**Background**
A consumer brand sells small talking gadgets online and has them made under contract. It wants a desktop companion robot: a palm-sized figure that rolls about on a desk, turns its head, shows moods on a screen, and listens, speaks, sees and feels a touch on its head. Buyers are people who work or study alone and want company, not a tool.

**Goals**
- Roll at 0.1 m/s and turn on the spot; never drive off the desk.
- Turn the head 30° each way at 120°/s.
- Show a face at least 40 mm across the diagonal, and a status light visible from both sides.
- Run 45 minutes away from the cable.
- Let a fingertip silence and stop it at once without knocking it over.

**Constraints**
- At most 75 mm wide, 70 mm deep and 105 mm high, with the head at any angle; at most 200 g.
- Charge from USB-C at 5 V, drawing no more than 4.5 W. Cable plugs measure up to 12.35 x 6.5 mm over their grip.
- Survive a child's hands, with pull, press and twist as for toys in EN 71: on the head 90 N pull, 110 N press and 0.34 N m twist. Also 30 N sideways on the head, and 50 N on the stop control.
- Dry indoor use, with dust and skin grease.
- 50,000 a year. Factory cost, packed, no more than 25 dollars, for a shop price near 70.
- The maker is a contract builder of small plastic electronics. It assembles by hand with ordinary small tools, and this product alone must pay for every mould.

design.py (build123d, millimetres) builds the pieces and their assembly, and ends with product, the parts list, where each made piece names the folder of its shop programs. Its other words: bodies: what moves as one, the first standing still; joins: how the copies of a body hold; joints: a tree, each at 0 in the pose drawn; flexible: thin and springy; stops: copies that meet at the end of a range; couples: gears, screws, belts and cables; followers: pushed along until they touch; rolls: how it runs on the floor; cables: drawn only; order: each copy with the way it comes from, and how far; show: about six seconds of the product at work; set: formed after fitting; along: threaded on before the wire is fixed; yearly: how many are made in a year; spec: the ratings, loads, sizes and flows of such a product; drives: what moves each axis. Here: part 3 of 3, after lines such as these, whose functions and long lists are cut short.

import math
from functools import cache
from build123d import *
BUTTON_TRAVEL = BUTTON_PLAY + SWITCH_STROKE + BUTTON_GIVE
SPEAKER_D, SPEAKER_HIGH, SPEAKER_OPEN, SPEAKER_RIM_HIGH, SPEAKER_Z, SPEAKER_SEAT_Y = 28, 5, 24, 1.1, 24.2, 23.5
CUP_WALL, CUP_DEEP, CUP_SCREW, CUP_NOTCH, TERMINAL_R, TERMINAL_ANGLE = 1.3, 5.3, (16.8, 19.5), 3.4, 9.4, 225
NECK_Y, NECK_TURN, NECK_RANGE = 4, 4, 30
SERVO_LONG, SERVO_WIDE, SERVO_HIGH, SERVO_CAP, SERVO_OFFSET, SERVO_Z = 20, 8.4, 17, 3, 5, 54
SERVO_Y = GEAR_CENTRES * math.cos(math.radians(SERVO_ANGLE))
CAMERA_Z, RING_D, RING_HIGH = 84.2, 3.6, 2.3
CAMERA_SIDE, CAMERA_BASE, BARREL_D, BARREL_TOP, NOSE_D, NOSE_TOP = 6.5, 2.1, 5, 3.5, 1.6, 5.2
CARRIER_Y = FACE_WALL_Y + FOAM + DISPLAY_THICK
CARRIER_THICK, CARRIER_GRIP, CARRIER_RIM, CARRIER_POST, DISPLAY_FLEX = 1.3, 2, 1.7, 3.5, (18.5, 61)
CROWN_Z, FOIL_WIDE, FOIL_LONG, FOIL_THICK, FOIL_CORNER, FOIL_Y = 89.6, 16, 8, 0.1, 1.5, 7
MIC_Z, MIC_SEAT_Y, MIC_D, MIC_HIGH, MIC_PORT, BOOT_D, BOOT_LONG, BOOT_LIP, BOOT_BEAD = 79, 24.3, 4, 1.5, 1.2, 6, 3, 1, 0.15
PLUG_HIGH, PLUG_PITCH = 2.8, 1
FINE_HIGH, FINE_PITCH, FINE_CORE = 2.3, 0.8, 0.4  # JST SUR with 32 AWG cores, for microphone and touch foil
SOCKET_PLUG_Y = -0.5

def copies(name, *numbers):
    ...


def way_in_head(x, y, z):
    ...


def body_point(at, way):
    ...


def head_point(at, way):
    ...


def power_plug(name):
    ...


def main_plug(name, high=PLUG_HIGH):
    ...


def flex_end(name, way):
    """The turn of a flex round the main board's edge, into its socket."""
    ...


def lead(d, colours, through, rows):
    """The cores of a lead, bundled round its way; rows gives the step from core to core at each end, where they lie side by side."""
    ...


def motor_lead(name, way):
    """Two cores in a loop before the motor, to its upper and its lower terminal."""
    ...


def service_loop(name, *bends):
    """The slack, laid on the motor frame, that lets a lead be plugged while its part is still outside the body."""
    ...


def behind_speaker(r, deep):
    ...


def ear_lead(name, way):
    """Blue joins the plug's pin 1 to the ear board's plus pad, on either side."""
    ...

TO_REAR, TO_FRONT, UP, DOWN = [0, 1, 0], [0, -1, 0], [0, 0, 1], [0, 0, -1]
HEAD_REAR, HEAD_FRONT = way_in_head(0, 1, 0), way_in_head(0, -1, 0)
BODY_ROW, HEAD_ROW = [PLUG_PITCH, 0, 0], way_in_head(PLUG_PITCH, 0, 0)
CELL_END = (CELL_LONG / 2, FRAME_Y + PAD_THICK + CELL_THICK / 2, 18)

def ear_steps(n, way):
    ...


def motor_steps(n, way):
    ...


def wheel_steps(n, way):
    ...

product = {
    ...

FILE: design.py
    "drives": [  # gear friction holds each axis; the neck's stop rib lies 4 degrees past each end of its range
        {"joint": "right wheel", "by": ["Gear motor-1", "Gear motor shaft-1"], "rated": 0.02, "peak": 0.06, "speed": 360},
        {"joint": "left wheel", "by": ["Gear motor-2", "Gear motor shaft-2"], "rated": 0.02, "peak": 0.06, "speed": 360},
        # The servo could give 0.11 at the neck; the clutch slips at 0.06, which is half of the servo's stall torque. At each start, and after
        # a twist by hand, the servo runs the head to both stops: the clutch slips there, and so sets the zero however the gears were meshed.
        {"joint": "neck", "by": ["Servo case-1", "Servo output-1"], "rated": 0.035, "peak": 0.06, "speed": 120},
    ],
    # It rests on its tyres and the skid, which lifts at 0.9 m/s2. The controller starts and brakes at 0.7 m/s2, so from 100 mm/s it stands
    # after 8 of the 16 mm by which the front sensors lead. A harder stop, or a slope of over 5 degrees, nods it on to its keel, which lands
    # 5 mm behind the sensors' spots. It backs only along the way that it has just come, and else turns on the spot.
    "rolls": {"along": TO_FRONT, "wheels": [["right wheel", "Tyre-1"], ["left wheel", "Tyre-2"]]},
    # Rails
    #   VBUS   5 V, 0.9 A at most: USB socket, 1.1 A fuse, socket lead, power-path charger on the power board
    #   VBAT   3.7 V, 2 A at most: cell with its protection, cell lead, charger (0.3 A in; it watches the thermistor, and stops when full or after 5 h)
    #   VPATH  the charger's output, 4.4 V from the socket or else the cell's volts, 0.45 A on average: power controller and load switch
    #   VSYS   VPATH after the load switch: motor bridges (0.6 A), edge sensors; by two pairs of the neck harness to main board and servo (1.3 A)
    #   3V3 from a step-up converter and a regulator on the main board, down to 2.4 V in: radio and display 0.45 A
    #   3V0, 2V8, 1V5 from regulators on the main board: codec 0.02 A, camera 0.08 A
    # Loads and inputs
    #   wheel motors, pulsed to 3 V, 0.3 A each at stall: a 1.8 A bridge each on the power board; motor leads
    #   neck servo with its potentiometer: pulse from the main board; servo lead
    #   speaker: amplifier on the main board; neck harness, power board, speaker lead
    #   front edge sensors on the power board, pulsed: power controller; rear ones on the socket board: power controller; socket lead
    #   microphone: codec; touch foil: the radio module's touch input; ear lights: a transistor; each by its own lead
    #   display and camera: the radio module, by their flexes
    #   button: power controller; a short press stops the motors, a long one opens the load switch, which cuts all three drives
    # Each lead ends in a keyed plug: JST SH, but JST SUR for the microphone (two ways) and the touch foil (three), which fit no powered socket.
    # The cell's plug has six ways, and the speaker's three with the last one open: neither fits the five-way charging inlet or a motor's socket.
    "cables": [
        *lead(0.6, ["green", "blue", "yellow", "white", "black", "black", "red", "red"], [  # neck harness, 30 AWG, with a loop of slack in the head
            body_point(power_plug("neck"), TO_REAR), body_point((0, -4, 32.6), (0, 1, 0.1)), body_point((0, NECK_Y - 1.5, 39), UP),
            body_point((0, NECK_Y, 52), UP), head_point((-0.5, 1, 62), UP), head_point((6.5, 3, 70), (1, 0.2, 0)),
            head_point((13.5, 5.5, 63), (-0.1, 0.1, -1)), head_point((9, 3, 56.8), (-0.5, -0.8, -0.2)), head_point(main_plug("neck"), TO_FRONT)],
            (BODY_ROW, HEAD_ROW)),
        *lead(0.8, ["blue", "red", "black", "white", "black", "red"], [  # cell lead, 28 AWG: two pairs, and white and blue for the thermistor
            body_point(CELL_END, (1, 0, 0)), body_point((18.6, CELL_END[1], 21.5), (0, -0.2, 1)), body_point((16.2, 7, 25.9), (-0.4, -1, 0.15)),
            *service_loop("cell", ((14, -3.5, 26), (-0.1, -1, 0)), ((10, -7.6, 26), (-1, 0, 0)), ((6.2, -3.5, 26), TO_REAR),
                          ((2.7, 0.5, 26.3), (-1, 0, 0)), ((-0.8, -3.5, 26.5), TO_FRONT))], (None, BODY_ROW)),
        *lead(0.6, ["green", "blue"], [  # speaker lead
            behind_speaker(TERMINAL_R, 4.1), behind_speaker(SPEAKER_D / 2, 4.3), body_point((-15, 17.4, 13.6), (-1, -0.4, 0.3)),
            body_point((-17.6, 12, 19), (0, -1, 0.9)),
            body_point((-16.2, 6, 25.5), (0.3, -1, 0.1)),
            *service_loop("speaker", ((-14.5, -2.5, 25.5), (0.3, -1, 0)), ((-9.5, -7.5, 26), (1, 0, 0)), ((-5.5, -4.5, 27.5), (0, 1, 0.4)),
                          ((-9, -1.5, 30), (-1, 0, 0)), ((-13.5, -5, 28.3), (-0.3, -1, -0.8)))], ([-1.4, 0, 1.4], BODY_ROW)),
        *motor_lead("right motor", 1), *motor_lead("left motor", -1),
        *lead(0.7, ["white", "yellow", "orange", "black", "red"], [  # socket lead, 28 AWG; red joins pin 1 to pin 1, which lie on opposite sides
            body_point(power_plug("socket"), TO_REAR), body_point((4.7, -6.6, 13.5), (1, 0.1, -0.3)), body_point((7.2, -8.3, 11.1), (0, -1, -1)),
            body_point((3.8, -9.4, 8.2), (-1, 0.3, 0)), body_point((0, SOCKET_PLUG_Y - 2.4, 7.6), TO_REAR)], (BODY_ROW, [-PLUG_PITCH, 0, 0])),
        *lead(0.7, ["brown", "red", "orange"], [  # servo lead
            head_point((-SERVO_LONG / 2, SERVO_Y, 72), (-1, 0, 0)), head_point((-19, 12, 72), (-1, -0.3, -0.4)), head_point((-23, 9.5, 64), DOWN),
            head_point((-18, 6.5, 57), (1, -0.3, -0.2)), head_point((-9, 2, 56.6), (0.7, -0.7, 0)), head_point(main_plug("servo"), TO_FRONT)], (None, HEAD_ROW)),
        *lead(FINE_CORE, ["white", "black"], [  # microphone lead; black joins the capsule's case to ground
            head_point((0, MIC_SEAT_Y - BOOT_LIP - MIC_HIGH - 0.2, MIC_Z), TO_FRONT), head_point((-7, 12, 77), TO_FRONT), head_point((-1, 6, 76.5), (1, 0, 0)),
            head_point((12, 11, 76), (1, 0.2, 0)), head_point((20, 5, 73), (0, -1, -0.4)), head_point(main_plug("microphone", FINE_HIGH), TO_FRONT)],
            (way_in_head(1.7, 0, 0), way_in_head(FINE_PITCH, 0, 0))),
        {"d": FINE_CORE, "finish": "yellow rubber", "through": [  # touch lead, on the middle pin of its plug
            head_point((5, FOIL_Y, CROWN_Z - 0.3), (0, 0.3, -1)), head_point((2, 14, 83), (-1, 0.4, -0.3)), head_point((-7, 10, 81.5), TO_FRONT),
            head_point((0, 4, 80), (1, 0, -0.2)), head_point((12, 1, 71.8), (0.4, -0.8, -0.4)),
            head_point(main_plug("touch", FINE_HIGH), TO_FRONT)]},
        *ear_lead("right ear", 1), *ear_lead("left ear", -1),
        {"d": 0.3, "finish": "orange plastic", "through": [  # display flex
            head_point((DISPLAY_FLEX[0], CARRIER_Y, DISPLAY_FLEX[1]), TO_REAR), *flex_end("display", 1)]},
        {"d": 0.3, "finish": "orange plastic", "through": [  # camera flex
            head_point((0, CARRIER_Y, CAMERA_Z - CAMERA_SIDE / 2), TO_REAR), head_point((0, -11, 78), DOWN), head_point((-12, -11, 64), (-1, 0, -0.4)),
            *flex_end("camera", -1)]},
    ],
    "order": [
        {"group": "carrier", "steps": [
            {"put": ["Display carrier-1"]}, *[{"put": [f"{name}-1"], "from": HEAD_FRONT, "travel": 8} for name in ("Cushion", "Camera", "Display")]]},
        {"group": "face", "steps": [
            {"put": ["Head front shell-1"]},
            {"put": ["Face window-1"], "from": HEAD_FRONT, "travel": 10},
            {"put": ["Camera ring-1"], "from": HEAD_FRONT, "travel": 10},
            {"put": ["Display gasket-1"], "from": HEAD_REAR, "travel": 25},
            {"put": ["@carrier"], "from": HEAD_REAR, "travel": 28},
            {"put": copies("Middle screw", 3, 4), "from": HEAD_REAR, "travel": 25},
            {"put": ["Main board-1"], "from": HEAD_REAR, "travel": 20},
            {"put": copies("Short screw", 1, 2), "from": HEAD_REAR, "travel": 20}]},
        ear_steps(1, 1), ear_steps(2, -1),
        {"group": "servo", "steps": [
            {"put": ["Servo case-1", "Servo output-1"]},
            {"put": ["Servo pinion-1"], "from": DOWN, "travel": 10},
            {"put": ["Pinion screw-1"], "from": DOWN, "travel": 10}]},
        {"group": "microphone", "steps": [{"put": ["Microphone boot-1"]}, {"put": ["Microphone-1"], "from": HEAD_FRONT, "travel": 8}]},
        {"group": "clamp", "steps": [{"put": ["Servo clamp-1"]}, {"put": copies("Cushion", 2, 3), "from": HEAD_REAR, "travel": 12}]},
        {"group": "head back", "steps": [
            {"put": ["Head rear shell-1"]},
            {"put": ["Touch foil-1"], "path": [[0, 0, -3], way_in_head(0, -22, 0)]},
            {"put": ["@microphone"], "from": HEAD_FRONT, "travel": 32},
            {"put": ["@servo"], "from": HEAD_FRONT, "travel": 28},
            {"put": ["@clamp"], "from": HEAD_FRONT, "travel": 20},
            {"put": copies("Middle screw", 5, 6), "from": HEAD_FRONT, "travel": 22}]},
        {"group": "neck", "steps": [
            {"put": ["Neck post-1"]},
            *[{"put": [f"{name}-1"], "from": UP, "travel": 12} for name in ("Neck gear", "Clutch shim", "Clutch spring", "Neck circlip")]]},
        {"group": "head", "steps": [
            {"put": ["@face"]},
            {"put": ["@neck"], "from": HEAD_REAR, "travel": 20},
            {"put": ["@ear 1", "@ear 2"], "from": HEAD_REAR, "travel": 20},
            {"put": ["@head back"], "from": HEAD_REAR, "travel": 25},
            {"put": copies("Long screw", 5, 6, 7, 8), "from": HEAD_REAR, "travel": 40}]},
        {"group": "power board", "steps": [{"put": ["Power board-1"]}, {"put": ["Switch body-1", "Switch plunger-1"], "from": TO_FRONT, "travel": 8}]},
        {"group": "socket board", "steps": [{"put": ["Socket board-1"]}, {"put": ["USB socket-1"], "from": UP, "travel": 8}]},
        {"group": "drive", "steps": [
            {"put": ["Motor frame-1"]}, *motor_steps(1, 1), *motor_steps(2, -1),
            {"put": ["Cell pad-1"], "from": TO_REAR, "travel": 8},
            {"put": ["Cell-1"], "from": TO_REAR, "travel": 12}]},
        {"group": "body back", "steps": [
            {"put": ["Body rear shell-1"]},
            {"put": ["Skid-1"], "from": DOWN, "travel": 8},
            *[{"put": [f"{name}-1"], "from": TO_FRONT, "travel": 30} for name in ("Speaker gasket", "Speaker", "Speaker cup")],
            {"put": copies("Middle screw", 1, 2), "from": TO_FRONT, "travel": 30}]},
        {"group": "button", "steps": [{"put": ["Button-1"]}, {"put": ["Cushion-4"], "from": TO_REAR, "travel": 8}]},
        {"put": ["Body front shell-1"]},
        {"put": ["Waist strip-1"], "from": TO_FRONT, "travel": 15},
        {"put": ["Right sensor pane-1"], "from": [1, 0, 0], "travel": 12}, {"put": ["Left sensor pane-1"], "from": [-1, 0, 0], "travel": 12},
        {"put": ["@button"], "from": TO_REAR, "travel": 30},
        {"put": ["@power board"], "from": TO_REAR, "travel": 28},
        {"put": copies("Middle screw", 9, 10), "from": TO_REAR, "travel": 28},
        {"put": ["@socket board"], "from": TO_REAR, "travel": 20},
        {"put": ["@head"], "from": TO_REAR, "travel": 40},
        {"put": ["@drive"], "from": TO_REAR, "travel": 36},
        {"put": ["@body back"], "from": TO_REAR, "travel": 32},
        {"put": copies("Long screw", 1, 2, 3, 4), "from": TO_REAR, "travel": 45},
        *wheel_steps(1, 1), *wheel_steps(2, -1),
    ],
    "show": [
        {"move": {"button": BUTTON_TRAVEL}, "seconds": 0.3},
        {"move": {"button": 0}, "light": True, "seconds": 0.3},
        {"move": {"neck": NECK_RANGE - NECK_TURN}, "seconds": 0.6},
        {"move": {"neck": -NECK_RANGE - NECK_TURN}, "seconds": 0.9},
        {"move": {"neck": -NECK_TURN, "roll": 60}, "seconds": 1.2},
        {"move": {"neck": 15, "roll": 30}, "seconds": 0.7},
        {"move": {"neck": -23, "roll": 55}, "seconds": 0.7},
        {"move": {"neck": 0, "roll": 0}, "seconds": 1.3},
    ],
    "spec": {"size": [67, None, 93], "grams": 180, "volts": 5, "watts": 4.5,
             # A hand's pull, press and twist, as for toys in EN 71. A twist slips the clutch, and the stop rib takes it, up to 1 N m.
             "loads": [{"on": "Head rear shell-1", "newtons": 90, "way": UP}, {"on": "Head front shell-1", "newtons": 110, "way": DOWN},
                       {"on": "Head front shell-1", "newtons": 30, "way": [1, 0, 0]}, {"joint": "neck", "newton_metres": 0.34},
                       {"joint": "button", "newtons": 50}]},
}
